**Hand-over after the customer visit: short 1U rack server**

A retail chain and two office dealers want an entry-level 1U single-socket rack server for shallow cabinets in back rooms. Shop staff will look after it.

- **Volume:** 50,000 a year.
- **Rack:** 19-inch, 1U, to EIA-310: 482.6 mm over the ears, fixings 465.1 mm apart, body under 450 mm wide, pitch 44.45 mm.
- **Cabinet:** nothing fixed may reach more than 460 mm behind the front posts or 30 mm ahead of them.
- **Our friction rails stay:** keyholes for 4.5 mm stud heads 15 mm above the underside, 53 and 322 mm behind the posts; M5 nuts 25 mm up.
- **Mass:** at most 8.5 kg with two drives. One person mounts it.
- **Contents:** an 80 W LGA1151 processor, four DDR4 modules, two 3.5-inch SATA drives, space for a 9.5 mm slim optical drive, one full-height and one low-profile PCIe card of 15 W each with the standard's clearances, two network ports, video, and USB front and rear.
- **Drives:** changed from the front while the server runs, without tools. Allow 50 N to plug or unplug one.
- **Service:** the cover opens without tools. Dealers carry a screwdriver, and an hour's stop for a failed power supply is acceptable.
- **Air:** front to rear, full load at 35 °C inlet, exhaust at most 20 K warmer.
- **Mains:** 100 to 240 V through a C14 inlet. The cord must not work loose.
- **Cost:** at most 230 euros to build, without processor, memory and drives.

The maker presses sheet metal, moulds plastics and assembles servers. It has no welding cell, and no plating bath that takes a chassis.

## Design

Positions are in mm: x from the middle of the body, y rearward from the rack posts, z up from the underside.

### What the cabinet and the loads demand

The body is 43.2 high, which leaves 1.25 to the next rack unit. Inside, 41.2 remains between floor and cover.

- **Heat:** processor 80 W, memory 12, drives 16, chipset 6, cards 30, fans 21, together 165 W. With the supply's losses I take 180 W.
- **Air at 20 K rise:** 180 / (1.15 × 1005 × 20) = 7.8 l/s. I aim for 15 K, which needs 10.4 l/s.
- **Drive plug:** 50 N per bay, in and out.
- **Floor:** a flat 1 mm strip, 433 wide and 393 deep, under 72 N sags 5 × 72 × 433³ / (384 × 210,000 × 33) = 11 mm. The floor needs help from everything around it.

### Getting everything into 460 mm

| Question | Option | Outcome |
|---|---|---|
| Drives and board | In line: drives and plugs 165, fan 28, heat sink 100, cards 172 | 465 from the panel's face at y −12.5 puts the rear wall at 452 before any gap, and a cord strap adds 30; loses |
| | Board runs forward beside the drives | Rear wall at 381; chosen |
| Power supply | Two exchangeable units, 107 wide each | The second ends at x = 1, on the long card's bracket, and covers many of the rear vents; costs a second unit; loses |
| | One fixed unit | Chosen; an hour's stop is allowed |
| Cards | Both above the board | 2 × (14.47 + 1.57 + 2.67) = 37.4 in 36.6; loses |
| | One on each side of an upright riser | Chosen |
| Processor cooling | Fan on the sink, 15 high | Leaves 13.7 for base, fins and inlet gap; loses |
| | Passive sink in a duct | 27.5 of sink height; chosen |

Two 3.5-inch drives cannot be stacked (52.2 high), so they lie side by side. The optical bay goes on their cage: roof at 30.5, its dimple 0.8 and the drive 9.5 make 40.8, under a cover at 42.2.

### A drive that shop staff can change

Each drive is screwed into a steel tray behind a moulded face. The tray's side ribs leave 0.5 of play in the 107.2 bay.

A plain handle would put the whole 50 N on the hand at the end of the stroke. I use a lever whose two claws enter seats in the bay wall. The claws bear 5.8 from the pin and the finger about 65.6, so the finger needs 50 × 5.8 / 71.4 = 4 N. This cams the carrier from about 3.7 to 0.6 mm short of its stop; before and after that the hand pushes. The seats leave 0.6 of float, so the shut lever does not force the plug.

A red button moves 3 to free the lever, which overlaps its ledge by 1.9. A torsion spring swings the lever out, and it becomes the handle. Pulling out still takes the full 50 N.

The push ends on the backplane. Four lances in the floor stand behind its lower edge, two per drive: 25 N × 1.9 × 6 / (5.5 × 1²) = 52 MPa at their roots. Nothing holds that edge on the pull: the cage's right lug takes about 40 N, and 40 × 23.6 × 6 / (11 × 1²) = 515 MPa is past its yield. Lances in front of the edge must be added.

### Cards that lie flat

The riser cage lifts out with both cards after two thumb screws are undone. The long and short brackets overlap in the middle, so the left slot is set in by 1 mm. A tab from the cage roof holds the long toe, and that holds the short one. The short bracket therefore goes in first.

The right card's underside lies at 21.7, which leaves 2.7 over the network jacks. Only 0.2 lower it would have 2.5, and 2.67 is due. Its bracket then reaches up to 38.7, so the cover's rear lip ends at 39.

### Moving the air

40 mm is the largest common fan that stands upright here. Two blow through memory and heat sink inside a moulded duct. A third draws through the drive bays and is turned 30° towards the cards. Free delivery is 3 × 11.3 = 34 l/s against the 10.4 needed.

The sink has 53 fins, 0.3 thick at 1.5 pitch. Gaps 1.2 wide and 22.9 deep are too slender for an ordinary extrusion, so the fins are folded strip soldered to a base. Its shoulder screws bottom on the backplate, so the springs set the load on the processor, not the screwdriver.

### Stiffness from thin sheet, and a cover without screws

Going from 1.0 to 1.5 mm in pan and cover adds 0.38 m² × 0.5 × 7.85 = 1.5 kg. That makes 8.8 kg, over the limit. I keep 1 mm and build a box: rear wall in one piece with the floor, drive cage riveted in, and a front panel whose stay is bolted to the cage and carries the middle of the floor.

A screwed cover fails the no-tools demand. This one slides back 10 and lifts off. Six studs run in L-slots, three tongues tuck under the front panel, and a hook holds the middle down. A rocker latch bites 2.2 on a post; tilting it 11° lifts the hook 23.7 × sin 11° = 4.5.

### Materials and processes at 50,000 a year

| Pieces | Material | Process and what it asks |
|---|---|---|
| Pan, cover, cage, bay walls, brackets, riser cage, trays | Galvanised steel, mostly 1 mm | Stamped from coil: one thickness per piece, inside bend radius of one thickness. Rivets and clinched parts, since there is no welding or large plating |
| Front panel, ears | Steel DC01, 1 and 1.5 mm | Stamped, then painted, as they show at the front |
| Carrier faces, levers | PBT-GF30 | Moulded: draft, side cores for pin holes |
| Duct, blank, latch, ear caps, pull tab, release buttons, pack holder, card guide | PC-ABS V0 | Moulded: thin even walls, draft |
| Light pipe, two front buttons | PC | Moulded, translucent |
| Carrier shields | Phosphor bronze 0.3 mm, nickel | Stamped; sprung fingers |
| Springs | Spring steel | Coiled |
| Heat sink | Aluminium, nickel | Sawn base, stamped fins, soldered |
| Chipset sink | Aluminium, anodised | Sawn extrusion |
| Insulating film | PC V0, 0.25 mm | Die-cut |
| Boards | FR4 | Laminated, reflowed |

### Bought in

Supply (290 W, which is 24 A at 12 V), fans, drives, processor and its hardware, memory, connectors, captive thumb screws, cord strap and fasteners.

### Building order

1. Clinch standoffs, studs and nuts. Stand the bay walls in the floor and rivet the cage, with its backplane, over them.
2. Rivet in partition, brackets and clips. Lay the insulating film.
3. Lower the board 6.2 forward of its place and slide it back, so that the video socket enters the rear wall. The front panel must wait for this.
4. Fit fans, sink, duct, supply and riser.
5. Fit front panel, optical blank and ears, then the carriers, then the cover.

### Verdict on the brief

| Target | Result |
|---|---|
| Rack, 1U | Met: 482.6 over the ears, 443.2 over the ear screws, 43.2 high. Floor sag into the 1.25 gap to be tested |
| 460 behind the posts | Met: 410.6 at the cord strap |
| 30 ahead | Met: 23.6 at the released thumb screws |
| Rails | Met: studs and thumb screws on the given points |
| 8.5 kg | Met: 7.3 kg |
| Contents | Met: LGA1151 socket, four memory slots, two drive bays, 10.9 of height for the optical drive, both card slots (half-length cards), two network jacks, video, USB front and rear |
| PCIe clearances | Not shown: 2.71 behind the right card, where 2.67 is due, leaves 0.04 for all tolerances, so network jacks lower than the 13.4 drawn are needed; the 14.47 for its parts ends at 37.8, below the riser cage's roof at 39.6 |
| Drive change | No tools needed if the new drive comes in its own carrier; screwing one into a carrier takes a screwdriver. Open until the buyers say whether they take spare drives already screwed into carriers, which adds a carrier to the price of each. Unplugging at 50 N: missed until the backplane has its front lances. Button force, 50 N plugging and changing under power to be tested |
| Cover without tools | Met. Changing a card takes a screwdriver, as does the supply: five screws and two plugs, to be timed against the hour allowed |
| 35 °C, 20 K | To be tested |
| Mains | Met by the supply's 100 to 240 V range and C14 inlet; strap hold to be tested |
| 230 euros | Not costed. Single supply, coil-galvanised sheet and paint on three pieces serve it; a priced parts list is due before release |

Two more weak spots stay open. The cover's vents are nearly shut when another server sits directly above, so the rear vents must do the work: the heat test has to run that way, and they must grow if the air warms by over 20 K. The fast signal lanes of main board and riser still have to be laid out and checked.

design.py (build123d, millimetres) builds the pieces and their assembly, and ends with product, the parts list, where each made piece names the folder of its shop programs. Part 1 of 2:

FILE: design.py
import math

from build123d import *


# Chassis. Its pieces share one datum: x = 0 in the middle, y = 0 on the rack posts, z = 0 under the floor.
WIDTH, DEPTH, HEIGHT, FRONT = 434.6, 382.2, 43.2, -12.5
T, THIN, THICK, DRAFT = 1.0, 0.8, 1.5, 0.6  # sheet, light and heavy sheet, draft of mouldings
WALL, REAR, WALL_TOP, ROOF = WIDTH / 2 - T, DEPTH - 1.2, 41.6, HEIGHT - T
SIDES = (-1, 1)
RIVET_D, RIVET_HEAD, WASHER_T, M3_CLEAR, STUD_HOLE, STANDOFF_D, TIGHT = 2.5, 4, 0.4, 3.4, 5.4, 4.2, 0.09
RAIL_STUD_Y, RAIL_STUD_Z = (53, 322), 15
COVER_STUD_Y, COVER_STUD_Z, COVER_TRAVEL, COVER_PLAY, STUD_NECK = (48, 190, 340), 36.5, 10, 0.3, 2.6
TONGUE_X, TONGUE_W = (-65, 22, 78), 14
COVER_VENTS, SQUARE_VENT, SQUARE_PITCH = (168, 332), 4.4, 5.6
HOOK_X, HOOK_Y = (-77, -66), (311, 330)
FLOOR_RIB = (-85, 282, 122, 8, 1.2)  # x, y, length, width, height

# Ears: 19-inch rack, 1U, EIA-310
RACK_W, RACK_HOLES, RACK_HOLE_Z = 482.6, 465.1, (5.73, 37.48)
EAR_T, EAR_Z, CAP_D = 1.5, (0.6, 42.6), 5.5
EAR_SCREWS, EAR_LEG_Y, EAR_LEG_Z, CAP_PEG_Z = ((12, 11), (24, 22)), 32, (3, 30.5), 14
THUMB_Z, FERRULE_D, SLEEVE_D, THUMB_TRAVEL = 25, 8, 9.5, 5.6  # the thumb screws enter the rails' own nuts, not the posts' holes

# Front panel
VENT, VENT_PITCH, VENT_Z = (5.3, 2.4), (6.65, 3.6), 5.6
USB_X, USB_Z = 46.5, (9.5, 18)
LIGHT_X, LIGHT_Z, LIGHT = 60.8, (7.6, 12.7), 2.6
KEY_Z, UID_X, UID, POWER_X, POWER, PLUNGER_D, KEY_TRAVEL = 9, 71, (7.6, 4.6), 83, (6.6, 6.6), 2.4, 0.25
KEY_FLANGE, PORT_GAP = 0.9, 0.4
STAY_Z, STAY_STUDS = (5, 29.4), [(8, 24), (17, 10)]  # y, z of the studs by which the panel carries the cage and the floor
OPTICAL_X, OPTICAL_W, OPTICAL_CLIP = -146, 130, 40
OPTICAL_BAY = 128.5  # takes a slim drive to SFF-8552, 128 wide
TAB_X, TAB_W, TAB_GRIP, TAB_Y, TAB_WING, TAB_TRAVEL = -27, 32, (36.8, 5.8), -10, 75, 55

# Drive bays: 3.5-inch drives to SFF-8301, plug to SFF-8323
DRIVE, DRIVE_SCREW_Y, DRIVE_SCREW_Z, SATA_X, SATA_Z = (101.6, 147, 26.1), (16.9, 118.5), -6.7, 20.7, -9.55
BAY_X, BAY_Z, BAY_W, BAY_H = (-157.3, -49.1), 15.9, 107.2, 27.2
BAY_FLOOR, BAY_TOP, CAGE_TOP = BAY_Z - BAY_H / 2, BAY_Z + BAY_H / 2, BAY_Z + BAY_H / 2 + T
BAY_WALL_X, CAGE_RIGHT = [x - BAY_W / 2 - T for x in BAY_X], BAY_X[1] + BAY_W / 2
BAY_RIBS = [(x, 69, 80, w, BAY_FLOOR - T) for x, w in ((-208.5, 3), (-103.2, 9), (1.5, 3))]
TENON_Y, TENON_W = (12, 128), 12
CAGE_DIMPLE = (-178, 87, 25, 19, 0.8)
BACKPLANE_Y, BACKPLANE_SCREW_X, BACKPLANE_SCREW_Z = 151, (-200, -92, -12), 22.5
BACKPLANE_STOP_X, BACKPLANE_STOP_W = [x + SATA_X + s * 10 for x in BAY_X for s in SIDES], 5.5
BACKPLANE_PLUGS = {"power": (-172, 22, (18, 9.6, 12)), "data": (-62, 22, (18, 6, 10))}  # x, z, size

# Carrier, about the middle of its bay
FACE, FACE_BACK, FACE_FLOOR, FACE_SCREW_X = (105.8, 25.8), -3.5, -5, (-38.5, 47)
PIVOT, LEVER_H, LEVER_FRONT, LEVER_TIP, LEVER_SWING, LEVER_SPLIT = (-48.3, -10.5), 18, -14.3, 17.3, 90, -10.2
LEVER_BACK, CLAW_Z, CLAW_REACH, CLAW_FLOAT = 3.2, (5, 8.5), 6.3, 0.6  # from the pivot; the float keeps the lever from forcing the drive's plug
BUTTON_X, BUTTON_H, BUTTON_TRAVEL, BUTTON_SPRING_Y = (20.7, 35.5), 19, 3, -6.5
SHIELD_T, HEX_AF, HEX_PITCH = 0.3, 4.2, 5
PRESS = 0.3  # how far the earthing fingers and the pull tab's ridge are sprung
TRAY_INSIDE, TRAY_RIB = DRIVE[0] + 0.3, (69, 8.3, 110, 3, 1.4)  # y, z, length, width, height
COIL = (4, 0.4, 11)  # outer diameter, wire, fitted length
TORSION_R, TORSION_WIRE, TORSION_TURNS, TORSION_PITCH, TORSION_LEGS, TORSION_ANGLE = 1.4, 0.5, 12, 0.6, (7, 6.5), 40
PIN_D = 2

# Cover latch
LATCH_X, LATCH_W, LATCH_Y, LATCH_NOTCH_Y, LATCH_LINE_Y = 48, 15, (72, 150), 88, 96
LATCH_PIVOT, LATCH_SWING, LATCH_BITE, LATCH_SPRING_Y = (100, 36.2), 11, 2.2, 118
LATCH_FLOOR, LATCH_POST, POST_L = ROOF - 1 - COIL[2], (79, 25), 12

# Fans: 40 mm frames, holes 32 apart
FAN, FAN_D, FAN_HOLES, FAN_BORE, FAN_HUB, FAN_Z, FAN_PITCH = 40, 28, 32, 37.4, 22, 21.5, 42
FRONT_FANS, CARD_FAN = Pos(167, 10), Pos(-38.5, 192) * Rot(0, 0, -30)

# Main board and what stands on it
PCB, BOARD_Z = 1.6, 4
BOARD_TOP = BOARD_Z + PCB
BOARD_OUTLINE = [(38, -6), (120, -6), (120, 42), (213, 42), (213, 378), (17, 378), (17, 116), (38, 116), (38, 99), (59, 99), (59, 60), (38, 60)]
BOARD_SCREWS = [(43, 14), (114, 4), (207, 48), (24, 136), (28, 224), (142, 221), (24, 371), (120, 371)]
BAFFLE_SCREWS, HOLDER_SCREWS, RISER_POSTS = [(78, 52), (78, 168)], [(196, 268), (196, 340)], [(107, 238), (107, 343)]
FOOT_T = 1.4  # under the screws of baffle and holder
BOARD_HOLES = BOARD_SCREWS + BAFFLE_SCREWS + HOLDER_SCREWS + RISER_POSTS
FILM_T, FILM_OUTLINE = 0.25, [(62, 58), (212, 58), (212, 364), (18, 364), (18, 146), (62, 146)]
FILM_HOLE, FILM_HOLES = 5, [(x, y) for x, y in BOARD_HOLES if 146 < y < 364]
CPU, CPU_TOP, SOCKET_SCREWS = (171, 130), BOARD_TOP + 7.8, [(-18, 31), (18, 31), (0, -31)]
SINK, SINK_Z, SINK_HOLES, SINK_POST_Z = (78, 100, 4), CPU_TOP + 0.1, (66, 90), 9
SINK_SPRING = (6.5, 1, 10)  # outer diameter, wire, fitted length
FIN_T, FIN_PITCH, FIN_H, MIDDLE_FINS, SIDE_FINS = 0.3, 1.5, 23.5, (37, 100), (8, 78)  # stacks: count, length
DIMM, DIMM_X, DIMM_Y = (1.4, 133.35, 31.25), (96, 104.5, 113, 121.5), 122  # DDR4, JEDEC MO-309
CHIPSET, CHIPSET_SINK = (75, 250), (31, 7, 9)  # sink: side, height, fins
COIN_CELL, RJ45_X, REAR_USB_X, VGA_X = (102, 19), (140, 162), 202, 60
PLUGS = {"power": (54, 36, (10, 30, 20)), "signal": (34, 122, (6, 9, 10)), "drive power": (30, 156, (9.6, 18, 12)), "data": (34, 196, (6, 18, 10))}
FAN_PLUGS, FAN_PLUG = [(168, 48), (203, 58), (24, 213)], (10, 5, 9)

# Supply, partition, riser
PSU_X, PSU_Y, PSU_H, PSU_FAN_X, INLET_X = (-213, -106), (225, REAR - T), 40, -144, -190
PSU_TABS, PSU_SCREWS, RETAINER_SCREW = [(-101.5, 238), (-101.5, 313)], [(-206, 35.3), (-113, 9)], (-209, FAN_Z + 6.5)
PARTITION_X, PARTITION_Y = -66, (210, 376)
GUIDE_X, GUIDE_Y, GUIDE_SCREWS = (-64, -51), (213, 362), [(-46.5, 239), (-46.5, 287), (-46.5, 332), (-57.5, 367)]
CLIPS = [(-94, 188), (-2, 177)]
RISER_X, RISER_Y, RISER_Z, SLOT_Y = 108.4, (243, 338), (9, 39.3), 290.5
RISER_TOP, RISER_SCREWS, X8_Y = BOARD_TOP + 34, [(252, 21.2), (269, 21.2)], 307

# Cards to PCIe CEM: on the left x16, full height, parts down; on the right x8, low profile, parts up
SLOT_SILL, BLANK_L, BLANK_W = 20, (120, 79.2), 18.42
CARD_Z, CARD_SEAT, SLOT_INSET = (35.4, 22.5), 3.4, (T, 0)  # the left slot is set in, so that the brackets' toes pass each other
BRACKET_Z = (CARD_Z[0] - 7, CARD_Z[1] + 7)  # a bracket's middle lies toward its card's parts
SLOT_ENDS = (RISER_X - CARD_SEAT - 104.9, RISER_X + PCB + CARD_SEAT + 63.6)  # from the fingers' edge to the bracket's tab
TOE_X = [x - s * (length - THIN) for x, s, length in zip(SLOT_ENDS, SIDES, BLANK_L)]
HOLDER_X, HOOD_Y = 183, 209  # the pack holder keeps clear of the right card
EARTH_FINGERS = [(16, 368), (36, 368), (56, 368), (76, 368), (131, 372), (151, 372)]


def level(z):
    return Plane.XY.offset(z)


def across(y):
    return Plane.XZ.offset(-y)


def side(x):
    return Plane.YZ.offset(x)


def seat(point, way):
    """The place of a fastener whose head looks that way."""
    return Plane(point, z_dir=way).location


def around(middle, size):
    return middle - size / 2, middle + size / 2


def block(x, y, z, mode=Mode.ADD):
    """A box between limits."""
    with Locations((sum(x) / 2, sum(y) / 2, sum(z) / 2)):
        Box(abs(x[1] - x[0]), abs(y[1] - y[0]), abs(z[1] - z[0]), mode=mode)


def pocket(x, y, z):
    block(x, y, z, Mode.SUBTRACT)


def peg(place, d, length, mode=Mode.ADD):
    with Locations(place):
        Cylinder(d / 2, length, align=(Align.CENTER, Align.CENTER, Align.MIN), mode=mode)


def prism(plane, points, amount, mode=Mode.ADD):
    with BuildSketch(plane) as outline:
        Polygon(*points, align=None)
    extrude(outline.sketch, amount, dir=plane.z_dir, mode=mode)


def drafted(plane, u, v, depth, r=0, mode=Mode.ADD, taper=DRAFT):
    """A block between limits on a plane, which narrows as it leaves the plane."""
    w, h, lean = abs(u[1] - u[0]), abs(v[1] - v[0]), abs(depth) * math.tan(math.radians(taper))
    with BuildPart() as body:
        for z, less in ((0, 0), (abs(depth), lean)):
            with BuildSketch(level(z)):
                RectangleRounded(w - 2 * less, h - 2 * less, r - less) if r else Rectangle(w - 2 * less, h - 2 * less)
        loft(ruled=True)
    add(plane.location * Pos(sum(u) / 2, sum(v) / 2) * Rot(180 * (depth < 0), 0, 0) * body.part, mode=mode)


def bent(plane, path, width, t=T, r=1):
    """Sheet along its middle line, with an inside radius of r thicknesses at each bend."""
    points = [Vector(p) for p in path]
    ways = [(b - a).normalized() for a, b in zip(points, points[1:])]
    with BuildPart() as sheet:
        with BuildSketch():
            with BuildLine():
                for s in SIDES:
                    off = [Vector(-way.Y, way.X) * (s * t / 2) for way in ways]
                    at = points[0] + off[0]
                    Line(points[0], at)
                    for corner, a, b, off_a, off_b in zip(points[1:], ways, ways[1:], off, off[1:]):
                        setback = (r + 0.5) * t * math.tan(math.acos(a.dot(b)) / 2)
                        Line(at, corner - a * setback + off_a)
                        at = TangentArc(corner - a * setback + off_a, corner + b * setback + off_b, tangent=a) @ 1
                    Polyline(at, points[-1] + off[-1], points[-1])
            make_face()
        extrude(amount=width, dir=(0, 0, 1))
    add(plane.location * sheet.part)


def pierce(plane, points, w, h=None, r=0.5, depth=2 * T):
    """Round holes or windows, to a depth on both sides of the plane."""
    with BuildSketch(plane.offset(-depth)) as holes:
        with Locations(*points):
            RectangleRounded(w, h, r) if h else Circle(w / 2)
    extrude(holes.sketch, 2 * depth, mode=Mode.SUBTRACT)


def grid(first, pitch, count):
    return [(first[0] + i * pitch[0], first[1] + j * pitch[1]) for i in range(count[0]) for j in range(count[1])]


def square_vents(plane, middle, count):
    first = [m - (n - 1) * SQUARE_PITCH / 2 for m, n in zip(middle, count)]
    pierce(plane, grid(first, (SQUARE_PITCH, SQUARE_PITCH), count), SQUARE_VENT, SQUARE_VENT)


def rivet_holes(seats):
    with Locations(*seats):
        CounterSinkHole(RIVET_D / 2 + 0.05, RIVET_HEAD / 2, T + THICK + 0.1, 90)


def emboss(plane, u, v, h, r=1, t=T):
    """A rib on the sheet's face; u and v limit its flat top."""
    for lower, mode in ((0, Mode.ADD), (t, Mode.SUBTRACT)):
        drafted(plane.offset(-lower), (u[0] - h, u[1] + h), (v[0] - h, v[1] + h), h, r + h, mode, 45)


def on_floor(points, place=Pos()):
    return [place * seat((x, y, 0), (0, 0, -1)) for x, y in points]


def fan_half(count):
    return FAN_PITCH * count / 2 + 3


def fan_feet(count):
    return [(s * (fan_half(count) - 7), -9.5) for s in SIDES]


# Flush rivets, by the piece that they hold
CAGE_RIVETS = on_floor([(CAGE_RIGHT + 7, y) for y in (5, 70, 135)])
CAGE_WALL_RIVETS = [seat((-WALL, y, 36.5), (-1, 0, 0)) for y in (28, 105)]
PARTITION_RIVETS = on_floor([(PARTITION_X - 6.5, y) for y in (220, 293, 366)])
POST_RIVETS = on_floor([(30, LATCH_POST[0] + s * 7) for s in SIDES])
CLIP_RIVETS = [(s * 4.5, -8) for s in SIDES]
PAN_RIVETS = CAGE_RIVETS + CAGE_WALL_RIVETS + PARTITION_RIVETS + on_floor(fan_feet(2), FRONT_FANS) + on_floor(fan_feet(1), CARD_FAN) + [r for clip in CLIPS for r in on_floor(CLIP_RIVETS, Pos(clip))]
GUIDE_RIVETS = [seat((TAB_X + s * 23, 5, BAY_TOP), (0, 0, -1)) for s in SIDES]
LATCH_RIVETS = [Pos(LATCH_X + s * 8, y, HEIGHT) for y in (54, 165.5) for s in SIDES]
STANDOFFS = BOARD_HOLES + PSU_TABS + GUIDE_SCREWS
SINK_POSTS = [(sx * SINK_HOLES[0] / 2, sy * SINK_HOLES[1] / 2) for sx in SIDES for sy in SIDES]
FAN_CORNERS = [(sx * FAN_HOLES / 2, sy * FAN_HOLES / 2) for sx in SIDES for sy in SIDES]


def make_pan():
    mid = WALL - T / 2
    with BuildPart() as pan:
        bent(across(REAR - 2 * T), [(-mid, WALL_TOP), (-mid, T / 2), (mid, T / 2), (mid, WALL_TOP)], REAR - 2 * T - FRONT - 2.1)
        bent(side(-WALL + 3.2), [(FRONT + T, T / 2), (REAR - T / 2, T / 2), (REAR - T / 2, WALL_TOP)], 2 * WALL - 6.4)
        for s in SIDES:
            wall = side(s * mid)
            block((s * WALL, s * (WALL - T)), (REAR - 3, REAR), (3.5, WALL_TOP))
            pierce(wall, [(y, RAIL_STUD_Z) for y in RAIL_STUD_Y], STUD_HOLE)
            for y in COVER_STUD_Y:  # L-slots
                low, back = COVER_STUD_Z - STUD_NECK / 2 - 0.1, y + COVER_TRAVEL + STUD_NECK / 2
                prism(wall.offset(-T), [(y - 2, low), (back, low), (back, HEIGHT), (back - 3.4, HEIGHT), (back - 3.4, low + 3.1), (y - 2, low + 3.1)], 2 * T, Mode.SUBTRACT)
            pierce(wall, EAR_SCREWS, STANDOFF_D)
        for x, y, length, width, h in [FLOOR_RIB, *BAY_RIBS]:
            emboss(level(T), around(x, width), around(y, length), h)
        pierce(level(0), STANDOFFS, STANDOFF_D)
        pierce(level(0), [(x + T / 2, y) for x in BAY_WALL_X for y in TENON_Y], T + 0.2, TENON_W + 0.2, 0.1)
        stop = BACKPLANE_Y + PCB + 0.3
        for x in BACKPLANE_STOP_X:  # lances behind the backplane's lower edge take the push on the drives' sockets
            pocket(around(x, BACKPLANE_STOP_W + 2.4), (stop - 1.8, stop + 5.2), (0, T))
            bent(side(x - BACKPLANE_STOP_W / 2), [(stop - 3, T / 2), (stop, T / 2), (stop + 0.8, 5)], BACKPLANE_STOP_W)
        rivet_holes(PAN_RIVETS + POST_RIVETS)
        rear = across(REAR - T / 2)  # ports and vents
        pocket((SLOT_ENDS[0] - THIN - 0.4, SLOT_ENDS[1] + THIN + 0.4), (REAR - 2, DEPTH), (SLOT_SILL - 0.4, HEIGHT))
        pocket((SLOT_ENDS[0] - THIN - 0.4, SLOT_ENDS[0] + 2), (REAR - 2, DEPTH), (BRACKET_Z[0] - BLANK_W / 2 - 0.4, HEIGHT))
        pierce(rear, [(INLET_X, FAN_Z)], 28, 21, 2)
        pierce(rear, PSU_SCREWS + [RETAINER_SCREW], M3_CLEAR)
        pierce(rear, [(x, BOARD_TOP + 7) for x in RJ45_X], 13.5, 11)
        pierce(rear, [(REAR_USB_X, z) for z in USB_Z], 13.6, 6.2)
        pierce(rear, [(VGA_X, BOARD_TOP + 6.3)], 32, 11)
        for middle, count in (((PSU_FAN_X, FAN_Z), (7, 6)), ((-86, FAN_Z), (6, 6)), ((-37, FAN_Z), (8, 6)), ((18, 12), (8, 2)), ((104, 12), (9, 2)), ((181.5, 12), (3, 2)), ((REAR_USB_X - SQUARE_PITCH, 32), (5, 3))):
            square_vents(rear, middle, count)
    return pan.part


def make_cover():
    mid, top, start = WALL + COVER_PLAY + T / 2, HEIGHT - T / 2, 6
    with BuildPart() as cover:
        bent(across(DEPTH - 2 * T), [(-mid, 31), (-mid, top), (mid, top), (mid, 31)], DEPTH - 2 * T)
        bent(side(-WALL + 3), [(DEPTH - 10, top), (DEPTH - T / 2, top), (DEPTH - T / 2, 39)], 2 * WALL - 6)
        for x in TONGUE_X:  # these tuck under the front panel
            pocket(around(x, TONGUE_W + 2.4), (0, start), (ROOF, HEIGHT))
            bent(side(x - TONGUE_W / 2), [(start + 1, top), (3.2, top), (0.9, top - 1.15), (-4, top - 1.15), (-7.5, top - 2.3)], TONGUE_W)
        pocket(HOOK_X, HOOK_Y, (ROOF, HEIGHT))  # a hook under the partition's lip holds the middle down
        bent(side(HOOK_X[0] + 1.2), [(HOOK_Y[1] + 1, top), (HOOK_Y[1] - 2.2, top), (HOOK_Y[1] - 4.5, top - 2.3), (HOOK_Y[0] + 5.7, top - 2.3), (HOOK_Y[0] + 2.7, top - 3.3)], HOOK_X[1] - HOOK_X[0] - 2.4)
        pierce(level(top), [(LATCH_X, sum(LATCH_Y) / 2)], LATCH_W, LATCH_Y[1] - LATCH_Y[0])
        pierce(level(top), [(LATCH_X, LATCH_NOTCH_Y)], LATCH_W + 3, 3)
        square_vents(level(top), COVER_VENTS, (15, 9))
        for s in SIDES:
            pierce(side(s * mid), [(y, COVER_STUD_Z) for y in COVER_STUD_Y], STUD_HOLE)
        rivet_holes(LATCH_RIVETS)
    return cover.part


def make_front_panel():
    mid, y, half = WALL + T / 2, FRONT + T / 2, WALL - 2
    face = across(y)
    with BuildPart() as panel:
        bent(side(-half), [(y, 0), (y, HEIGHT - T / 2), (0, HEIGHT - T / 2)], 2 * half)
        bent(level(EAR_LEG_Z[0]), [(-mid, EAR_LEG_Y), (-mid, y), (mid, y), (mid, EAR_LEG_Y)], HEIGHT - 2 * EAR_LEG_Z[0])
        pocket((-WIDTH, WIDTH), (-0.2, EAR_LEG_Y), (EAR_LEG_Z[1], ROOF))
        for s in SIDES:
            pierce(side(s * mid), EAR_SCREWS, M3_CLEAR)
        pocket((BAY_WALL_X[0] - 0.15, CAGE_RIGHT + T + 0.15), (FRONT, FRONT + T), (BAY_FLOOR, CAGE_TOP + 0.1))
        stay = CAGE_RIGHT + 1.5 * T  # bent back out of the opening; its slots slide over the cage's studs
        pocket((CAGE_RIGHT, stay + 2.5), (FRONT, FRONT + T), (STAY_Z[0] - 1.2, STAY_Z[1] + 1.2))
        bent(level(STAY_Z[0]), [(stay, 22), (stay, y), (stay + 3, y)], STAY_Z[1] - STAY_Z[0])
        pierce(side(stay), [(at + 10, z) for at, z in STAY_STUDS], 24.5, M3_CLEAR, 1.6)
        pocket(around(OPTICAL_X, OPTICAL_BAY), (FRONT, FRONT + 2.6), (BAY_TOP, HEIGHT))
        pocket(around(TAB_X, TAB_GRIP[0] + 0.6), (FRONT, FRONT + T), (BAY_TOP, CAGE_TOP + TAB_GRIP[1] + 0.4))
        vents = grid((-73.8, 34.6), VENT_PITCH, (4, 2)) + grid((13, VENT_Z), VENT_PITCH, (3, 10))
        vents += [(x, z) for x, z in grid((84, VENT_Z), VENT_PITCH, (20, 10)) if x > 95 or z > 15]
        pierce(face, vents, *VENT, 0.7)
        pierce(face, [(USB_X, z) for z in USB_Z], 13.6, 6.2)
        pierce(face, [(LIGHT_X, z) for z in LIGHT_Z], LIGHT, LIGHT)
        for x, (w, h) in ((UID_X, UID), (POWER_X, POWER)):
            pierce(face, [(x, KEY_Z)], w + 0.8, h + 0.8, 1.6)
    return panel.part

def make_ear(s):
    """s is -1 on the left, 1 on the right."""
    leg, x = s * (WIDTH / 2 + EAR_T / 2), s * RACK_HOLES / 2
    with BuildPart() as ear:
        bent(level(EAR_LEG_Z[0]), [(leg, EAR_LEG_Y), (leg, -EAR_T / 2), (x, -EAR_T / 2)], EAR_LEG_Z[1] - EAR_LEG_Z[0], EAR_T)
        with BuildSketch(across(0)):
            with Locations((s * (RACK_W / 2 - 9.5), HEIGHT / 2)):
                RectangleRounded(19, EAR_Z[1] - EAR_Z[0], 2)
        extrude(amount=EAR_T)
        pierce(across(0), [(x, THUMB_Z)], FERRULE_D - TIGHT)
        pierce(across(0), [(x, z) for z in RACK_HOLE_Z], 5.5)  # for the rail's pins
        pierce(across(0), [(x, CAP_PEG_Z)], 3)
        pierce(side(leg), EAR_SCREWS, M3_CLEAR)
    return ear.part


def make_ear_cap(s):
    back, x = across(-EAR_T), s * RACK_HOLES / 2
    inner, outer = s * (WIDTH / 2 + 0.5), s * RACK_W / 2
    with BuildPart() as cap:
        drafted(back, (inner, outer), EAR_Z, CAP_D, 2)
        fillet(cap.edges().group_by(Axis.Y)[0], 0.8)
        drafted(back, (inner + 2 * s, outer - 2 * s), (EAR_Z[0] + 2, EAR_Z[1] - 2), 3, 1, Mode.SUBTRACT)
        pierce(back, [(x, THUMB_Z)], SLEEVE_D + 0.3, depth=CAP_D)
        peg(back * Pos(x, CAP_PEG_Z, -1.2), 2.75, 4.7)  # locates the cap, which the ferrule's flange holds on
        if s > 0:
            pierce(back.offset(CAP_D), [(x - 2, 9.5)], 16, 12, 1.5, 0.3)  # label field
    return cap.part


def make_cage():
    top, left, right, back = BAY_TOP + T / 2, -WALL + 1.5 * T, CAGE_RIGHT + T / 2, BACKPLANE_Y - 2 * T
    with BuildPart() as cage:
        bent(across(back), [(left + 1.5, top), (right, top), (right, 1.5 * T), (CAGE_RIGHT + 11.5, 1.5 * T)], back - FRONT - 1.1)
        block((BAY_WALL_X[0], CAGE_RIGHT - 2), (FRONT, FRONT + 2), (BAY_TOP, CAGE_TOP))
        pocket((-WALL, BAY_WALL_X[0]), (FRONT, FRONT + 3), (BAY_TOP, CAGE_TOP))
        for rivet in CAGE_WALL_RIVETS:
            bent(across(rivet.position.Y + 10), [(left, WALL_TOP), (left, top), (left + 5, top)], 20)
        for x in BACKPLANE_SCREW_X:
            bent(side(x - 5.5), [(back - 5, top), (back + 1.5 * T, top), (back + 1.5 * T, BACKPLANE_SCREW_Z - 5.5)], 11)
        pierce(across(BACKPLANE_Y), [(x, BACKPLANE_SCREW_Z) for x in BACKPLANE_SCREW_X], STANDOFF_D)
        pierce(side(right), STAY_STUDS, 3)
        for x in (-168, -78):  # stops for an optical drive
            pocket(around(x, 16), (115, 128), (BAY_TOP, CAGE_TOP))
            bent(side(x - 6.5), [(113, top), (117.5, top), (117.5, top + 7)], 13)
        pierce(level(top), [(x + T / 2, y) for x in BAY_WALL_X for y in TENON_Y], T + 0.2, TENON_W + 0.2, 0.1)
        pierce(level(top), [(OPTICAL_X + s * OPTICAL_CLIP / 2, 7.5) for s in SIDES], 9, 4, 0.3)
        pierce(level(top), [(-177, 28)], 24)
        pierce(level(top), [(-33, 118)], 50, 26, 9)
        pierce(level(top), [(-103.2, 42), (-103.2, 91)], 4, 34, 1.5)
        x, y, length, width, h = CAGE_DIMPLE
        emboss(level(CAGE_TOP), around(x, width), around(y, length), h, 9)
        rivet_holes(CAGE_RIVETS + CAGE_WALL_RIVETS + GUIDE_RIVETS)
    return cage.part


def make_bay_wall():
    with BuildPart() as wall:
        block((0, T), (FRONT, DRIVE[1]), (BAY_FLOOR + 0.1, BAY_TOP))
        for y in TENON_Y:
            block((0, T), around(y, TENON_W + 6), (T, BAY_TOP))
            block((0, T), around(y, TENON_W), (0.1, CAGE_TOP))
        pierce(side(0), [(LEVER_SPLIT - CLAW_FLOAT + 3, BAY_Z + s * sum(CLAW_Z) / 2) for s in SIDES], 6, CLAW_Z[1] - CLAW_Z[0] + 1.4)  # seats of the lever's claws
    return wall.part


def make_tab_guide():
    low, high = CAGE_TOP + T / 2, CAGE_TOP + T / 2 + 1.8
    half = [(TAB_W / 2 + 0.35, high), (TAB_W / 2 + 2.15, low), (27.5, low)]
    with BuildPart() as guide:
        bent(across(TAB_WING - TAB_TRAVEL), [(TAB_X - x, z) for x, z in half[::-1]] + [(TAB_X + x, z) for x, z in half], TAB_WING - TAB_TRAVEL - TAB_Y)
        rivet_holes(GUIDE_RIVETS)
    return guide.part


def make_pull_tab():
    with BuildPart() as tab:
        half = [(TAB_W / 2, TAB_Y - 1), (TAB_W / 2, TAB_WING), (TAB_W / 2 + 3.5, TAB_WING), (TAB_W / 2, TAB_WING + 11)]
        prism(Plane.XY, half + [(-x, y) for x, y in half[::-1]], 1.6)
        pocket(around(0, TAB_W - 4), (TAB_Y, TAB_WING + 11), (0, 0.5))  # it springs between two runners
        prism(side(-1), [(3, 1.6), (7, 1.8 + PRESS), (TAB_WING + 5, 1.8 + PRESS), (TAB_WING + 9, 1.6)], 2)  # this ridge rubs under the guide
        drafted(Plane.XY, around(0, TAB_GRIP[0]), (TAB_Y - 8.5, TAB_Y), TAB_GRIP[1], 2)
        drafted(Plane.XY, around(0, TAB_GRIP[0] - 3), (TAB_Y - 7, TAB_Y - 1.5), TAB_GRIP[1] - 1.5, 0.8, Mode.SUBTRACT)
    return tab.part


def make_optical_blank():
    back, h = across(FRONT), 11.6
    with BuildPart() as blank:
        block(around(0, OPTICAL_W), (FRONT - 1.5, FRONT), (0, h))
        block(around(0, OPTICAL_BAY - 0.5), (FRONT, FRONT + 2.3), (0, 1.4))
        drafted(back, around(0, OPTICAL_BAY - 0.5), (h - 1.5, h), -9)  # lies under the panel's lip
        for s in SIDES:  # snap arms with barbs in the cage's roof
            x = s * OPTICAL_CLIP / 2
            drafted(back, around(x, 10), (-1.5, 1.5), -21)
            pocket(around(x, 12), (FRONT, 10), (-2, 0))
            prism(side(x - 4), [(6, 0), (6, -0.8), (6.5, -0.8), (8.5, 0)], 8)
        pierce(back, grid((-7.5 * VENT_PITCH[0], 4.5), (VENT_PITCH[0], 3.5), (16, 2)), *VENT, 0.7)
        pierce(back, grid((-55.7, 4.5), (111.4, 3.5), (2, 2)), 3.6, VENT[1], 0.7)
    return blank.part


def make_tray():
    mid, y, h = TRAY_INSIDE / 2 + T / 2, FACE_BACK + T / 2, BAY_H - 0.3
    tab = BUTTON_X[0] + 1.5 + COIL[2] + T / 2
    with BuildPart() as tray:
        bent(level(-h / 2), [(-mid, 135), (-mid, y), (mid, y), (mid, 135)], h)
        chamfer(tray.edges().filter_by(Axis.X).group_by(Axis.Y)[-1], 3)
        for s in SIDES:
            pocket(around(0, 94), (y - 1, y + 1), (s * 12.3, s * h))
            along, z, length, width, rise = TRAY_RIB
            emboss(Plane((s * (mid + T / 2), along, z), (0, 1, 0), (s, 0, 0)), around(0, length), around(0, width), rise)
            pierce(side(s * mid), [(at, DRIVE_SCREW_Z) for at in DRIVE_SCREW_Y], 3.7)
        pierce(across(y), [(-14, 0)], 40, 15, 2)
        pocket((tab - 2.2, 43.8), (y - 1, y + 1), (-7.5, 7.5))
        bent(level(-2), [(tab - 4, y), (tab, y), (tab, y - 5.7)], 4)  # seat of the button's spring
        pierce(across(y), [(x, 0) for x in FACE_SCREW_X], 2.4)
    return tray.part


def make_shield():
    y, root, tip = FACE_BACK + T + SHIELD_T / 2, FACE[1] / 2 + 0.25, BAY_H / 2 + PRESS - SHIELD_T / 2
    step = HEX_PITCH * math.cos(math.radians(30))
    with BuildPart() as shield:
        block(around(0, 99), around(y, SHIELD_T), around(0, 2 * root - 2.4))
        for x, _ in grid((-42, 0), (12, 0), (8, 1)):  # earthing fingers
            bent(side(x - 3.5), [(FRONT + 0.6, tip), (y, root), (y, -root), (FRONT + 0.6, -tip)], 7, SHIELD_T, 2)
        with BuildSketch(across(y + 1)):
            cells = [(-31.3 + i * step, (j + i % 2 / 2) * HEX_PITCH) for i in range(18) for j in range(-2, 2)]
            with Locations(*[(x, z) for x, z in cells if abs(z) < 8]):
                RegularPolygon(HEX_AF / 2, 6, major_radius=False)
        extrude(amount=2, mode=Mode.SUBTRACT)
        pierce(across(y), [(x, 0) for x in FACE_SCREW_X], 2.4)
    return shield.part


def make_carrier_face():
    back, front, deep = across(FACE_BACK), across(FRONT), FACE_BACK - FRONT
    end = BUTTON_X[1] + BUTTON_TRAVEL
    with BuildPart() as face:
        drafted(back, around(0, FACE[0]), around(0, FACE[1]), deep, 0.8)
        drafted(front, (-60, LEVER_TIP + 2), around(0, LEVER_H + 0.7), FRONT - FACE_FLOOR, 0, Mode.SUBTRACT)
        drafted(front, (LEVER_TIP, end + 0.3), around(0, BUTTON_H + 0.7), -deep, 0, Mode.SUBTRACT)
        drafted(front, (end - 3, 44), around(0, 14.8), -deep, 2, Mode.SUBTRACT)
        pocket((BUTTON_X[0], BUTTON_X[0] + 12 + BUTTON_TRAVEL), (FACE_BACK - 1.8, FACE_BACK), (-11.4, 11.4))  # the button's guide
        pierce(back, [(-14.5, 0)], 39, 15, 2)
        drafted(across(FACE_FLOOR), (7, 8.6), around(0, LEVER_H + 2), FACE_FLOOR - LEVER_SPLIT)  # the lever rests on this web
        drafted(across(FACE_FLOOR), around(FACE_SCREW_X[0], 4.6), around(0, 4.6), 4.8, 2)
        for s in SIDES:
            stop = PIVOT[0] + LEVER_BACK  # the open lever's claws pass through the floor and lie against these posts
            pocket((-60, stop), (FACE_FLOOR, FACE_BACK), (s * (CLAW_Z[0] - 0.4), s * (LEVER_H / 2 + 0.2)))
            drafted(across(FACE_FLOOR), (stop, stop + 3), (s * CLAW_Z[0], s * (LEVER_H / 2 + 1)), FACE_FLOOR - PIVOT[1] - LEVER_BACK - 0.4)
            drafted(back, (45.5, 51.3), (s * 2.4, s * 11.3), deep - 2, 0.5, Mode.SUBTRACT)
            drafted(back, (40.5, 47), (s * 9, s * 11.2), deep - 2, 0.5, Mode.SUBTRACT)
        pierce(back, [(x, 0) for x in FACE_SCREW_X], 1.85, depth=7)
        pierce(front, [(49.6, 0)], 4.2, 21.6, 0.5, 0.4)
        pierce(level(0), [PIVOT], PIN_D, depth=FACE[1])
    return face.part


def make_lever():
    split, (px, py), h = across(LEVER_SPLIT), PIVOT, around(0, LEVER_H)
    heel, inside = px - 4.3, LEVER_FRONT + 2
    with BuildPart() as lever:
        drafted(split, (heel, LEVER_TIP), h, LEVER_SPLIT - LEVER_FRONT)
        fillet(lever.edges().group_by(Axis.Y)[0].sort_by(Axis.X)[0], 2)
        pocket((px + 3, LEVER_TIP - 3), (inside, LEVER_SPLIT), (-7, 7))
        rear, point = py + LEVER_BACK, px - CLAW_REACH
        for s in SIDES:  # knuckle, flange and claw
            block((heel, px + 3), (LEVER_SPLIT, rear), (s * CLAW_Z[0], s * LEVER_H / 2))
            prism(level(s * 7), [(px, LEVER_SPLIT), (5, LEVER_SPLIT), (-25, rear), (px, rear)], s * (LEVER_H / 2 - 7))
            prism(level(s * CLAW_Z[0]), [(point, LEVER_SPLIT), (heel, LEVER_SPLIT), (heel, rear), (point + 0.8, rear), (point, py + 0.9)], s * (CLAW_Z[1] - CLAW_Z[0]))
        pocket((px - 2.9, px + 3), (inside, LEVER_SPLIT), (-CLAW_Z[0], CLAW_Z[0]))
        prism(level(-6), [(LEVER_TIP - 3, inside + 0.2), (LEVER_TIP + 2.3, inside + 0.2), (LEVER_TIP + 2.3, LEVER_SPLIT), (LEVER_TIP + 0.3, LEVER_SPLIT + 2), (LEVER_TIP - 3, LEVER_SPLIT + 2)], 12)  # tongue
        pierce(across(LEVER_FRONT), [(-18.5, 0)], 38.4, 12.2, 2.5, 3)
        pierce(across(LEVER_FRONT), [(-45.6, 0)], 9, 12, 1.2, 0.3)
        pierce(level(0), [PIVOT], PIN_D + 0.2, depth=LEVER_H)
    return lever.part


def make_button():
    (left, right), rear, front = BUTTON_X, FACE_BACK - 0.1, LEVER_FRONT - 0.3
    back, roof = across(rear), front + 2
    with BuildPart() as button:
        drafted(back, BUTTON_X, around(0, BUTTON_H + 0.1), rear - front)
        block((left, left + 12), (rear - 1.5, rear), (-11.2, 11.2))  # wings
        for s in SIDES:
            for core in ((s * 0.6, s * 2.2), (s * 3.7, s * 8)):
                drafted(back, (left + 1.5, right + 2), core, rear - roof, 0, Mode.SUBTRACT)
        drafted(back, (left + 1.5, right + 2), (-2.3, 2.3), rear - BUTTON_SPRING_Y + COIL[0] / 2 + 0.2, 0, Mode.SUBTRACT)  # spring channel
        drafted(back, (left + 9, right + 2), (-4.5, 4.5), rear - roof, 0, Mode.SUBTRACT)
        prism(level(-8.3), [(left + 1, front + 0.6), (left - 2.2, front + 0.6), (left - 3, front + 1.4), (left - 3, roof + 0.4), (left + 1, roof + 0.4)], 16.6)  # catch ledge
        prism(across(roof + 0.5), [(right + 0.1, 7), (right - 1.8, 5), (right - 1.8, -5), (right + 0.1, -7)], 3, Mode.SUBTRACT)
    return button.part


def make_lever_spring():
    """About the lever's pin: one leg on the lever, one on the carrier's face"""
    turns, way = TORSION_TURNS + (180 - TORSION_ANGLE) / 360, Vector(1, 0).rotate(Axis.Z, TORSION_ANGLE)
    h = turns * TORSION_PITCH
    with BuildPart() as spring:
        with Locations((0, 0, h / 2)):
            Cylinder(TORSION_R + TORSION_WIRE / 2, h + TORSION_WIRE)
            Cylinder(TORSION_R - TORSION_WIRE / 2, h + TORSION_WIRE, mode=Mode.SUBTRACT)
        peg(seat((0, -TORSION_R, 0), (1, 0, 0)), TORSION_WIRE - 0.02, TORSION_LEGS[0])
        peg(seat(way.rotate(Axis.Z, 90) * TORSION_R + Vector(0, 0, h), way), TORSION_WIRE - 0.02, TORSION_LEGS[1])
    return spring.part


def make_coil(outer, wire, length):
    """The room that the coils take at their fitted length"""
    with BuildPart() as spring:
        peg(Pos(), outer, length)
        peg(Pos(), outer - 2 * wire, length, Mode.SUBTRACT)
    return spring.part


def make_latch():
    (front, back), (py, pz), under, w = LATCH_Y, LATCH_PIVOT, ROOF - 1, around(0, LATCH_W - 0.6)
    post, tip = LATCH_POST[0] - STANDOFF_D / 2 - 0.6, LATCH_POST[1] + POST_L - LATCH_BITE
    swing = math.radians(LATCH_SWING)
    with BuildPart() as latch:
        block(w, (front + 0.3, back - 0.4), (under, HEIGHT))
        fillet(latch.edges().filter_by(Axis.X).group_by(Axis.Z)[-1].sort_by(Axis.Y)[0], 1.2)
        block(around(0, 10), (back - 1, back + 2.5), (under - 0.5, ROOF))  # this lip stops under the cover
        for s in SIDES:
            edge = (s * w[1], s * (w[1] - 1.7))
            drafted(level(under), edge, (post - 1.6, back - 25), -4.5)
            drafted(level(under), edge, around(py, 8), pz - 3 - under)
        drafted(level(under), around(0, 5), (front + 0.3, post), tip - under)  # hook with a ramp
        drafted(level(under), around(0, LATCH_W - 3), (post - 1.6, post), -4.5)
        prism(side(-3), [(front, tip - 0.1), (post - 0.4, tip - 0.1), (front, tip + 3.5)], 6, Mode.SUBTRACT)
        keel = (LATCH_SPRING_Y + 4.5, back - 1.5)  # pressed, it lies on the housing
        drafted(level(under), around(0, 1.6), keel, -7)
        prism(side(-1), [(y, pz + ((y - py) * math.sin(swing) + LATCH_FLOOR - pz) / math.cos(swing)) for y in keel] + [(y, LATCH_FLOOR) for y in keel[::-1]], 2, Mode.SUBTRACT)
        drafted(level(under), around(0, 2.7), around(LATCH_SPRING_Y, 2.7), -5.5, 1.3)  # guides the spring
        with BuildSketch(level(HEIGHT)):  # thumb grip
            for y in (108, 117, 126, 135):
                with BuildLine(mode=Mode.PRIVATE) as groove:
                    SagittaArc((-4, y), (4, y), 2)
                SlotArc(groove.line.edge(), 1.6)
        extrude(amount=-0.4, mode=Mode.SUBTRACT)
        pocket(w, (LATCH_LINE_Y, LATCH_LINE_Y + 1.2), (HEIGHT - 0.4, HEIGHT))
        pierce(side(0), [LATCH_PIVOT], PIN_D + 0.2, depth=LATCH_W)
    return latch.part


def make_latch_housing():
    """"""
    low, high, ear, pz = LATCH_FLOOR - THICK / 2, ROOF - THICK / 2, LATCH_W / 2 + THICK / 2, LATCH_PIVOT[1]
    with BuildPart() as housing:
        bent(side(LATCH_X - 6), [(49, high), (61, high), (61, low), (158.5, low), (158.5, high), (170.5, high)], 12, THICK)
        for y in ((49, 58.5), (161, 170.5)):
            block(around(LATCH_X, 26), y, (ROOF - THICK, ROOF))
        bent(across(152), [(LATCH_X - ear, pz + 4), (LATCH_X - ear, low), (LATCH_X + ear, low), (LATCH_X + ear, pz + 4)], 66, THICK)
        pierce(level(low), [(LATCH_X, LATCH_POST[0] - COVER_TRAVEL / 2)], 5.8, COVER_TRAVEL + 5.8, 2)
        pierce(side(LATCH_X), [LATCH_PIVOT], PIN_D, depth=LATCH_W)
        rivet_holes(LATCH_RIVETS)
    return housing.part


def make_post_bracket():
    y, z = LATCH_POST
    with BuildPart() as bracket:
        bent(across(y + 12), [(25, T + THICK / 2), (39, T + THICK / 2), (39, z + THICK / 2), (LATCH_X + 9, z + THICK / 2)], 24, THICK)
        pierce(level(z), [(LATCH_X, y)], STANDOFF_D - TIGHT)
        rivet_holes(POST_RIVETS)
    return bracket.part


def fan_centres(count):
    return [(k - (count - 1) / 2) * FAN_PITCH for k in range(count)]


def make_fan_bracket(count):
    half, top = fan_half(count) - T / 2, ROOF - 0.3
    with BuildPart() as bracket:
        bent(level(4.5), [(-half, -14), (-half, -T / 2), (half, -T / 2), (half, -14)], top - 4.5)
        block(around(0, 2 * half - 5), (-T, 0), (T + 0.1, top))
        for s in SIDES:
            bent(across(-4.5), [(s * half, 10), (s * half, 1.5 * T), (s * (half - 11), 1.5 * T)], 9.5)
        pierce(across(0), [(x, FAN_Z) for x in fan_centres(count)], FAN_BORE)
        pierce(across(0), [(x + u, FAN_Z + v) for x in fan_centres(count) for u, v in FAN_CORNERS], 3.5)
        rivet_holes(on_floor(fan_feet(count)))
    return bracket.part


def make_partition():
    x, top = PARTITION_X, ROOF - 0.1 - T / 2
    with BuildPart() as partition:
        bent(across(PARTITION_Y[1]), [(x - 11, 1.5 * T), (x, 1.5 * T), (x, top - 1.5 * T)], PARTITION_Y[1] - PARTITION_Y[0])
        bent(across(HOOK_Y[0] + 10), [(x, 30), (x, top), (x - 13, top)], 28)
        rivet_holes(PARTITION_RIVETS)
    return partition.part


def make_cable_clip():
    with BuildPart() as clip:
        bent(side(-9), [(-13, 1.5 * T), (0, 1.5 * T), (0, 30), (-16, 30)], 18)
        fillet(clip.edges().filter_by(Axis.Z).group_by(Axis.Y)[0], 3)
        rivet_holes(on_floor(CLIP_RIVETS))
    return clip.part

def make_riser_cage():
    top, spine = RISER_TOP + T / 2, RISER_X + PCB + 6 - T / 2
    edge, step, set_in = spine - 1.5 * T, TOE_X[1] - 0.6, REAR - 2 - SLOT_INSET[0]
    with BuildPart() as cage:
        prism(level(RISER_TOP), [(2, set_in), (2, 333), (99, 263), (99, 209), (edge, 209), (edge, 353), (209, 353), (209, REAR - 2), (step, REAR - 2), (step, set_in)], T)
        for s, end, inset, z, window in zip(SIDES, SLOT_ENDS, SLOT_INSET, BRACKET_Z, ((8, 94), (114, 170))):  # a wall for each bracket
            rear, flange, (left, right) = REAR - inset, end - s * T / 2, sorted((step, end - 4 * s))
            bent(side(left), [(rear - 5, top), (rear - T / 2, top), (rear - T / 2, SLOT_SILL)], right - left)
            bent(level(SLOT_SILL), [(flange, rear + 13), (flange, rear - T / 2), (step, rear - T / 2)], 17.5)
            pierce(side(flange), [(rear + 8, z)], STANDOFF_D)
            pierce(across(rear), [(sum(window) / 2, z)], window[1] - window[0], 12)
        pocket(around(step, 1.2), (set_in - 0.6, REAR), (SLOT_SILL, HEIGHT))
        catch = TOE_X[0] - 10  # a tab holds the long bracket's toe, and that bracket the short one's
        pocket((catch - 1.2, TOE_X[0] + 1.2), (REAR - 19, REAR - 3.2), (RISER_TOP, HEIGHT))
        bent(side(catch), [(REAR - 2.5, top), (REAR - 5.4, top), (REAR - 3.5, BRACKET_Z[0] - 1.5)], TOE_X[0] - catch)
        bent(across(RISER_SCREWS[1][0] + 6), [(edge - 3, top), (spine, top), (spine, 15)], 29)  # carries the riser board
        pierce(side(spine), RISER_SCREWS, STANDOFF_D)
        pierce(level(top), RISER_POSTS + [(26.5, 338), (91, 282.5), (174.5, 367)], M3_CLEAR)
        for finger in EARTH_FINGERS:
            with BuildSketch(level(RISER_TOP)):
                with Locations(Pos(finger) * Rot(0, 0, -45)):
                    for head, neck, mode in ((4.6, 6, Mode.ADD), (3.4, 3.6, Mode.SUBTRACT)):
                        Circle(head, mode=mode)
                        Rectangle(17, neck, align=(Align.MIN, Align.CENTER), mode=mode)
            extrude(amount=T, mode=Mode.SUBTRACT)  # earthing fingers lie flat
    return cage.part


def make_slot_blank(length, s):
    """PCIe bracket whose tab lies at x = 0; it runs toward s."""
    y = REAR - T - THIN / 2
    with BuildPart() as blank:
        bent(level(-BLANK_W / 2), [(-s * THIN / 2, REAR + 12), (-s * THIN / 2, y), (s * (length - THIN), y)], BLANK_W, THIN)
        for up in SIDES:
            pocket((s * (length - 8), s * length), (y - 1, y + 1), (up * 5.1, up * BLANK_W))
        pierce(side(0), [(REAR + 8, 0)], M3_CLEAR)
        pierce(across(y), grid((s * 16, -4), (s * 4, 4), (int((length - 26) / 4), 3)), 3, 3)
    return blank.part


def make_baffle():
    floor, h = level(BOARD_TOP), ROOF - 0.5 - BOARD_TOP
    with BuildPart() as baffle:
        for x, y in (((84, 86.6), (39, 177)), ((84, 124), (39, 41.6)), ((121.4, 124), (10.3, 41.6))):
            drafted(floor, x, y, h)
        drafted(floor, (18, 86.6), (174.4, 177), h - 3)  # the cover's latch passes over this wall
        for x, y in BAFFLE_SCREWS:
            drafted(floor, (x - 4.5, 86), around(y, 9), FOOT_T, 2)
        pierce(floor, BAFFLE_SCREWS, M3_CLEAR)
    return baffle.part


def make_pack_holder():
    floor, hood, right = level(BOARD_TOP), 28, 213
    with BuildPart() as holder:
        drafted(floor, (172, right), (184, HOOD_Y), hood)
        drafted(floor, (HOLDER_X, right), (HOOD_Y - 4, 258), hood - 2)
        drafted(floor, (HOLDER_X, right), (250, 353), 12)
        drafted(level(BOARD_TOP + 12), (HOLDER_X + 2, right - 2), (257.5, 351), FOOT_T - 12, 0, Mode.SUBTRACT)
        drafted(floor, (174, right - 2), (182, HOOD_Y - 2), hood - 2, 0, Mode.SUBTRACT)
        drafted(floor, (HOLDER_X + 2, right - 2), (HOOD_Y - 6, 258), hood - 4, 0, Mode.SUBTRACT)
        for y in (279, 318, 347):
            block((192, 202), around(y, 1.4), (BOARD_TOP + 1, BOARD_TOP + 4.5))
        pierce(floor, HOLDER_SCREWS, M3_CLEAR)
    return holder.part


def make_card_guide():
    floor, h = level(BOARD_Z), 18
    with BuildPart() as guide:
        drafted(floor, GUIDE_X, GUIDE_Y, h, 2)
        for x, y in GUIDE_SCREWS:
            drafted(floor, (min(x - 4, GUIDE_X[1] - 1), x + 4), (min(y - 4, GUIDE_Y[1] - 1), y + 4), 1.8, 1.5)
        drafted(floor.offset(h), (GUIDE_X[0] + 1.8, GUIDE_X[1] - 1.8), (GUIDE_Y[0] + 1.8, GUIDE_Y[1] - 1.8), 1.8 - h, 1, Mode.SUBTRACT)
        pierce(floor, GUIDE_SCREWS, M3_CLEAR)
    return guide.part


def make_key_cap(w, h):
    with BuildPart() as cap:
        drafted(across(0), around(0, w), around(0, h), 5, 1.2)
        fillet(cap.edges().group_by(Axis.Y)[0], 0.4)
        drafted(across(0), around(0, w + 2 * KEY_FLANGE), (-1.5, 1.5), 2.6)  # keeps it behind the panel
        pierce(across(0), [(0, 0)], PLUNGER_D + 0.15, depth=3)
    return cap.part


def make_light_pipe():
    with BuildPart() as pipe:
        block(around(0, 4.6), (0, 1.5), (LIGHT_Z[0] - 1.9, LIGHT_Z[1] + 1.9))
        with BuildSketch(across(4.1)):
            with Locations(*[(0, z) for z in LIGHT_Z]):
                RectangleRounded(LIGHT - 0.25, LIGHT - 0.25, 0.5)
        extrude(amount=5.4)
    return pipe.part


def make_sink_base():
    with BuildPart() as base:
        block(around(0, SINK[0]), around(0, SINK[1]), (0, SINK[2]))
        pierce(level(0), SINK_POSTS, 4.3, depth=SINK[2])
    return base.part


def make_fins(count, length):
    """Zipper fins, closed at top and bottom by their flanges."""
    width = (count - 1) * FIN_PITCH + FIN_T
    with BuildPart() as fins:
        with BuildSketch(across(0)):
            Rectangle(width, FIN_H, align=(Align.CENTER, Align.MIN))
            with Locations((0, FIN_H / 2)), GridLocations(FIN_PITCH, 1, count - 1, 1):
                Rectangle(FIN_PITCH - FIN_T, FIN_H - 2 * FIN_T, mode=Mode.SUBTRACT)
        extrude(amount=length / 2, both=True)
    return fins.part


def make_chipset_sink():
    size, h, count = CHIPSET_SINK
    with BuildPart() as sink:
        with BuildSketch(across(0)):
            Rectangle(size, 2, align=(Align.CENTER, Align.MIN))
            with GridLocations((size - 1) / (count - 1), 1, count, 1):
                Rectangle(1, h, align=(Align.CENTER, Align.MIN))
        extrude(amount=size / 2, both=True)
    return sink.part


def at_cpu(points):
    return [(CPU[0] + x, CPU[1] + y) for x, y in points]


def make_main_board():
    with BuildPart() as board:
        with BuildSketch() as outline:
            Polygon(*BOARD_OUTLINE, align=None)
            fillet(outline.vertices(), 1)
        extrude(amount=PCB)
        pierce(level(0), BOARD_HOLES, 3.2)
        pierce(level(0), at_cpu(SOCKET_SCREWS), 3.2)
        pierce(level(0), at_cpu(SINK_POSTS), 5.3)
    return board.part


def make_insulator():
    """"""
    with BuildPart() as film:
        prism(Plane.XY, FILM_OUTLINE, FILM_T)
        pierce(level(0), FILM_HOLES, FILM_HOLE)
    return film.part


BACKPLANE_OUTLINE = [(-211, 2.4), (4, 2.4), (4, 29), (-211, 29)]
BACKPLANE_WINDOWS = [(-130, 21, 46, 10), (-82, 8.5, 40, 6), (-34, 21, 26, 10)]  # for air: x, z, width, height
RISER_OUTLINE = [(RISER_Y[0], 17), (SLOT_Y - 42.15, 17), (SLOT_Y - 42.15, RISER_Z[0]), (SLOT_Y + 29.05, RISER_Z[0]), (SLOT_Y + 29.05, 17),  # PCIe x16 card edge
                 (SLOT_Y + 30.95, 17), (SLOT_Y + 30.95, RISER_Z[0]), (SLOT_Y + 42.15, RISER_Z[0]), (SLOT_Y + 42.15, 17), (RISER_Y[1], 17), (RISER_Y[1], RISER_Z[1]), (RISER_Y[0], RISER_Z[1])]


def make_backplane():
    with BuildPart() as board:
        prism(Plane.XY, BACKPLANE_OUTLINE, PCB)
        for x, z, w, h in BACKPLANE_WINDOWS:
            pierce(level(0), [(x, z)], w, h, 1)
        pierce(level(0), [(x, BACKPLANE_SCREW_Z) for x in BACKPLANE_SCREW_X], 3.2)
    return board.part


def make_riser():
    with BuildPart() as board:
        prism(Plane.XY, RISER_OUTLINE, PCB)
        pierce(level(0), RISER_SCREWS, 3.2)
    return board.part


# Bought parts


def make_screw(d, length, head, h):
    with BuildPart() as screw:
        peg(Pos(), head, h)
        fillet(screw.edges().sort_by(Axis.Z)[-1], h / 2)
        peg(Pos(0, 0, -length), d, length)
        for w, l in ((d, d / 4), (d / 4, d)):
            pocket(around(0, w), around(0, l), (h * 0.4, h))
    return screw.part


def make_turned(*profile):
    """A round part from its radii and heights."""
    with BuildPart() as part:
        with BuildSketch(Plane.XZ):
            Polygon((0, profile[0][1]), *profile, (0, profile[-1][1]), align=None)
        revolve(axis=Axis.Z)
    return part.part


def make_tube(outer, bore, length):
    return make_coil(outer, (outer - bore) / 2, length)


def make_rivet(grip):
    """Countersunk, as set."""
    return make_turned((1.6, -grip - 0.8), (2, -grip - 0.4), (2, -grip), (RIVET_D / 2, -grip), (RIVET_D / 2, -0.75), (RIVET_HEAD / 2, 0))


def make_clinch_nut():
    with BuildPart() as nut:
        add(make_turned((STANDOFF_D / 2, -0.9), (STANDOFF_D / 2, 0), (3.15, 0), (3.15, 1.5)))
        pierce(level(0), [(0, 0)], 3)
    return nut.part


def make_lock_nut():
    with BuildPart() as nut:
        with BuildSketch():
            RegularPolygon(2.75, 6, major_radius=False)
        extrude(amount=2.4)
        peg(Pos(), 5.2, 4)
        pierce(level(0), [(0, 0)], 3, depth=4)
    return nut.part


def make_ferrule():
    with BuildPart() as ferrule:
        add(make_turned((FERRULE_D / 2, 0), (FERRULE_D / 2, EAR_T), (SLEEVE_D / 2, EAR_T), (SLEEVE_D / 2, 7), (6, 7), (6, 8), (SLEEVE_D / 2, 8), (SLEEVE_D / 2, 14)))
        pierce(level(0), [(0, 0)], 5.2, depth=15)
    return ferrule.part


def make_thumb_screw():
    with BuildPart() as screw:
        add(make_turned((2.5, 0.3), (2.5, 21), (4.3, 21), (4.3, 23), (3.6, 23.6)))
        with BuildSketch(level(21.5)):
            Circle(2.2)
            with PolarLocations(2.5, 6):
                Circle(0.85, mode=Mode.SUBTRACT)
        extrude(amount=3, mode=Mode.SUBTRACT)
    return screw.part


def make_thumb_knob():
    with BuildPart() as knob:
        with BuildSketch(level(8 + THUMB_TRAVEL)):
            Circle(6.5)
            with PolarLocations(6.6, 30):
                Circle(0.45, mode=Mode.SUBTRACT)
            Circle(2.5, mode=Mode.SUBTRACT)
        extrude(amount=15 - THUMB_TRAVEL)
        pierce(level(14), [(0, 0)], SLEEVE_D + 0.3, depth=THUMB_TRAVEL + 0.2)
        pierce(level(23), [(0, 0)], 8.6, depth=2)
    return knob.part

def make_fan_frame():
    with BuildPart() as frame:
        with BuildSketch(Plane.XY, level(FAN_D - 3.5)):
            RectangleRounded(FAN, FAN, 3)
        extrude(amount=3.5)
        peg(Pos(), FAN - 0.4, FAN_D)
        block(around(0, FAN), around(0, 20), (0, FAN_D))
        block(around(0, 20), around(0, FAN), (0, FAN_D))
        peg(Pos(), FAN_BORE, FAN_D, Mode.SUBTRACT)
        peg(Pos(0, 0, FAN_D - 5), FAN_HUB, 5)
        with Locations((0, 0, FAN_D - 2)), PolarLocations(14.8, 3, 90):
            Box(9, 2, 4)
        pierce(level(0), FAN_CORNERS, 3.5, depth=FAN_D)
    return frame.part
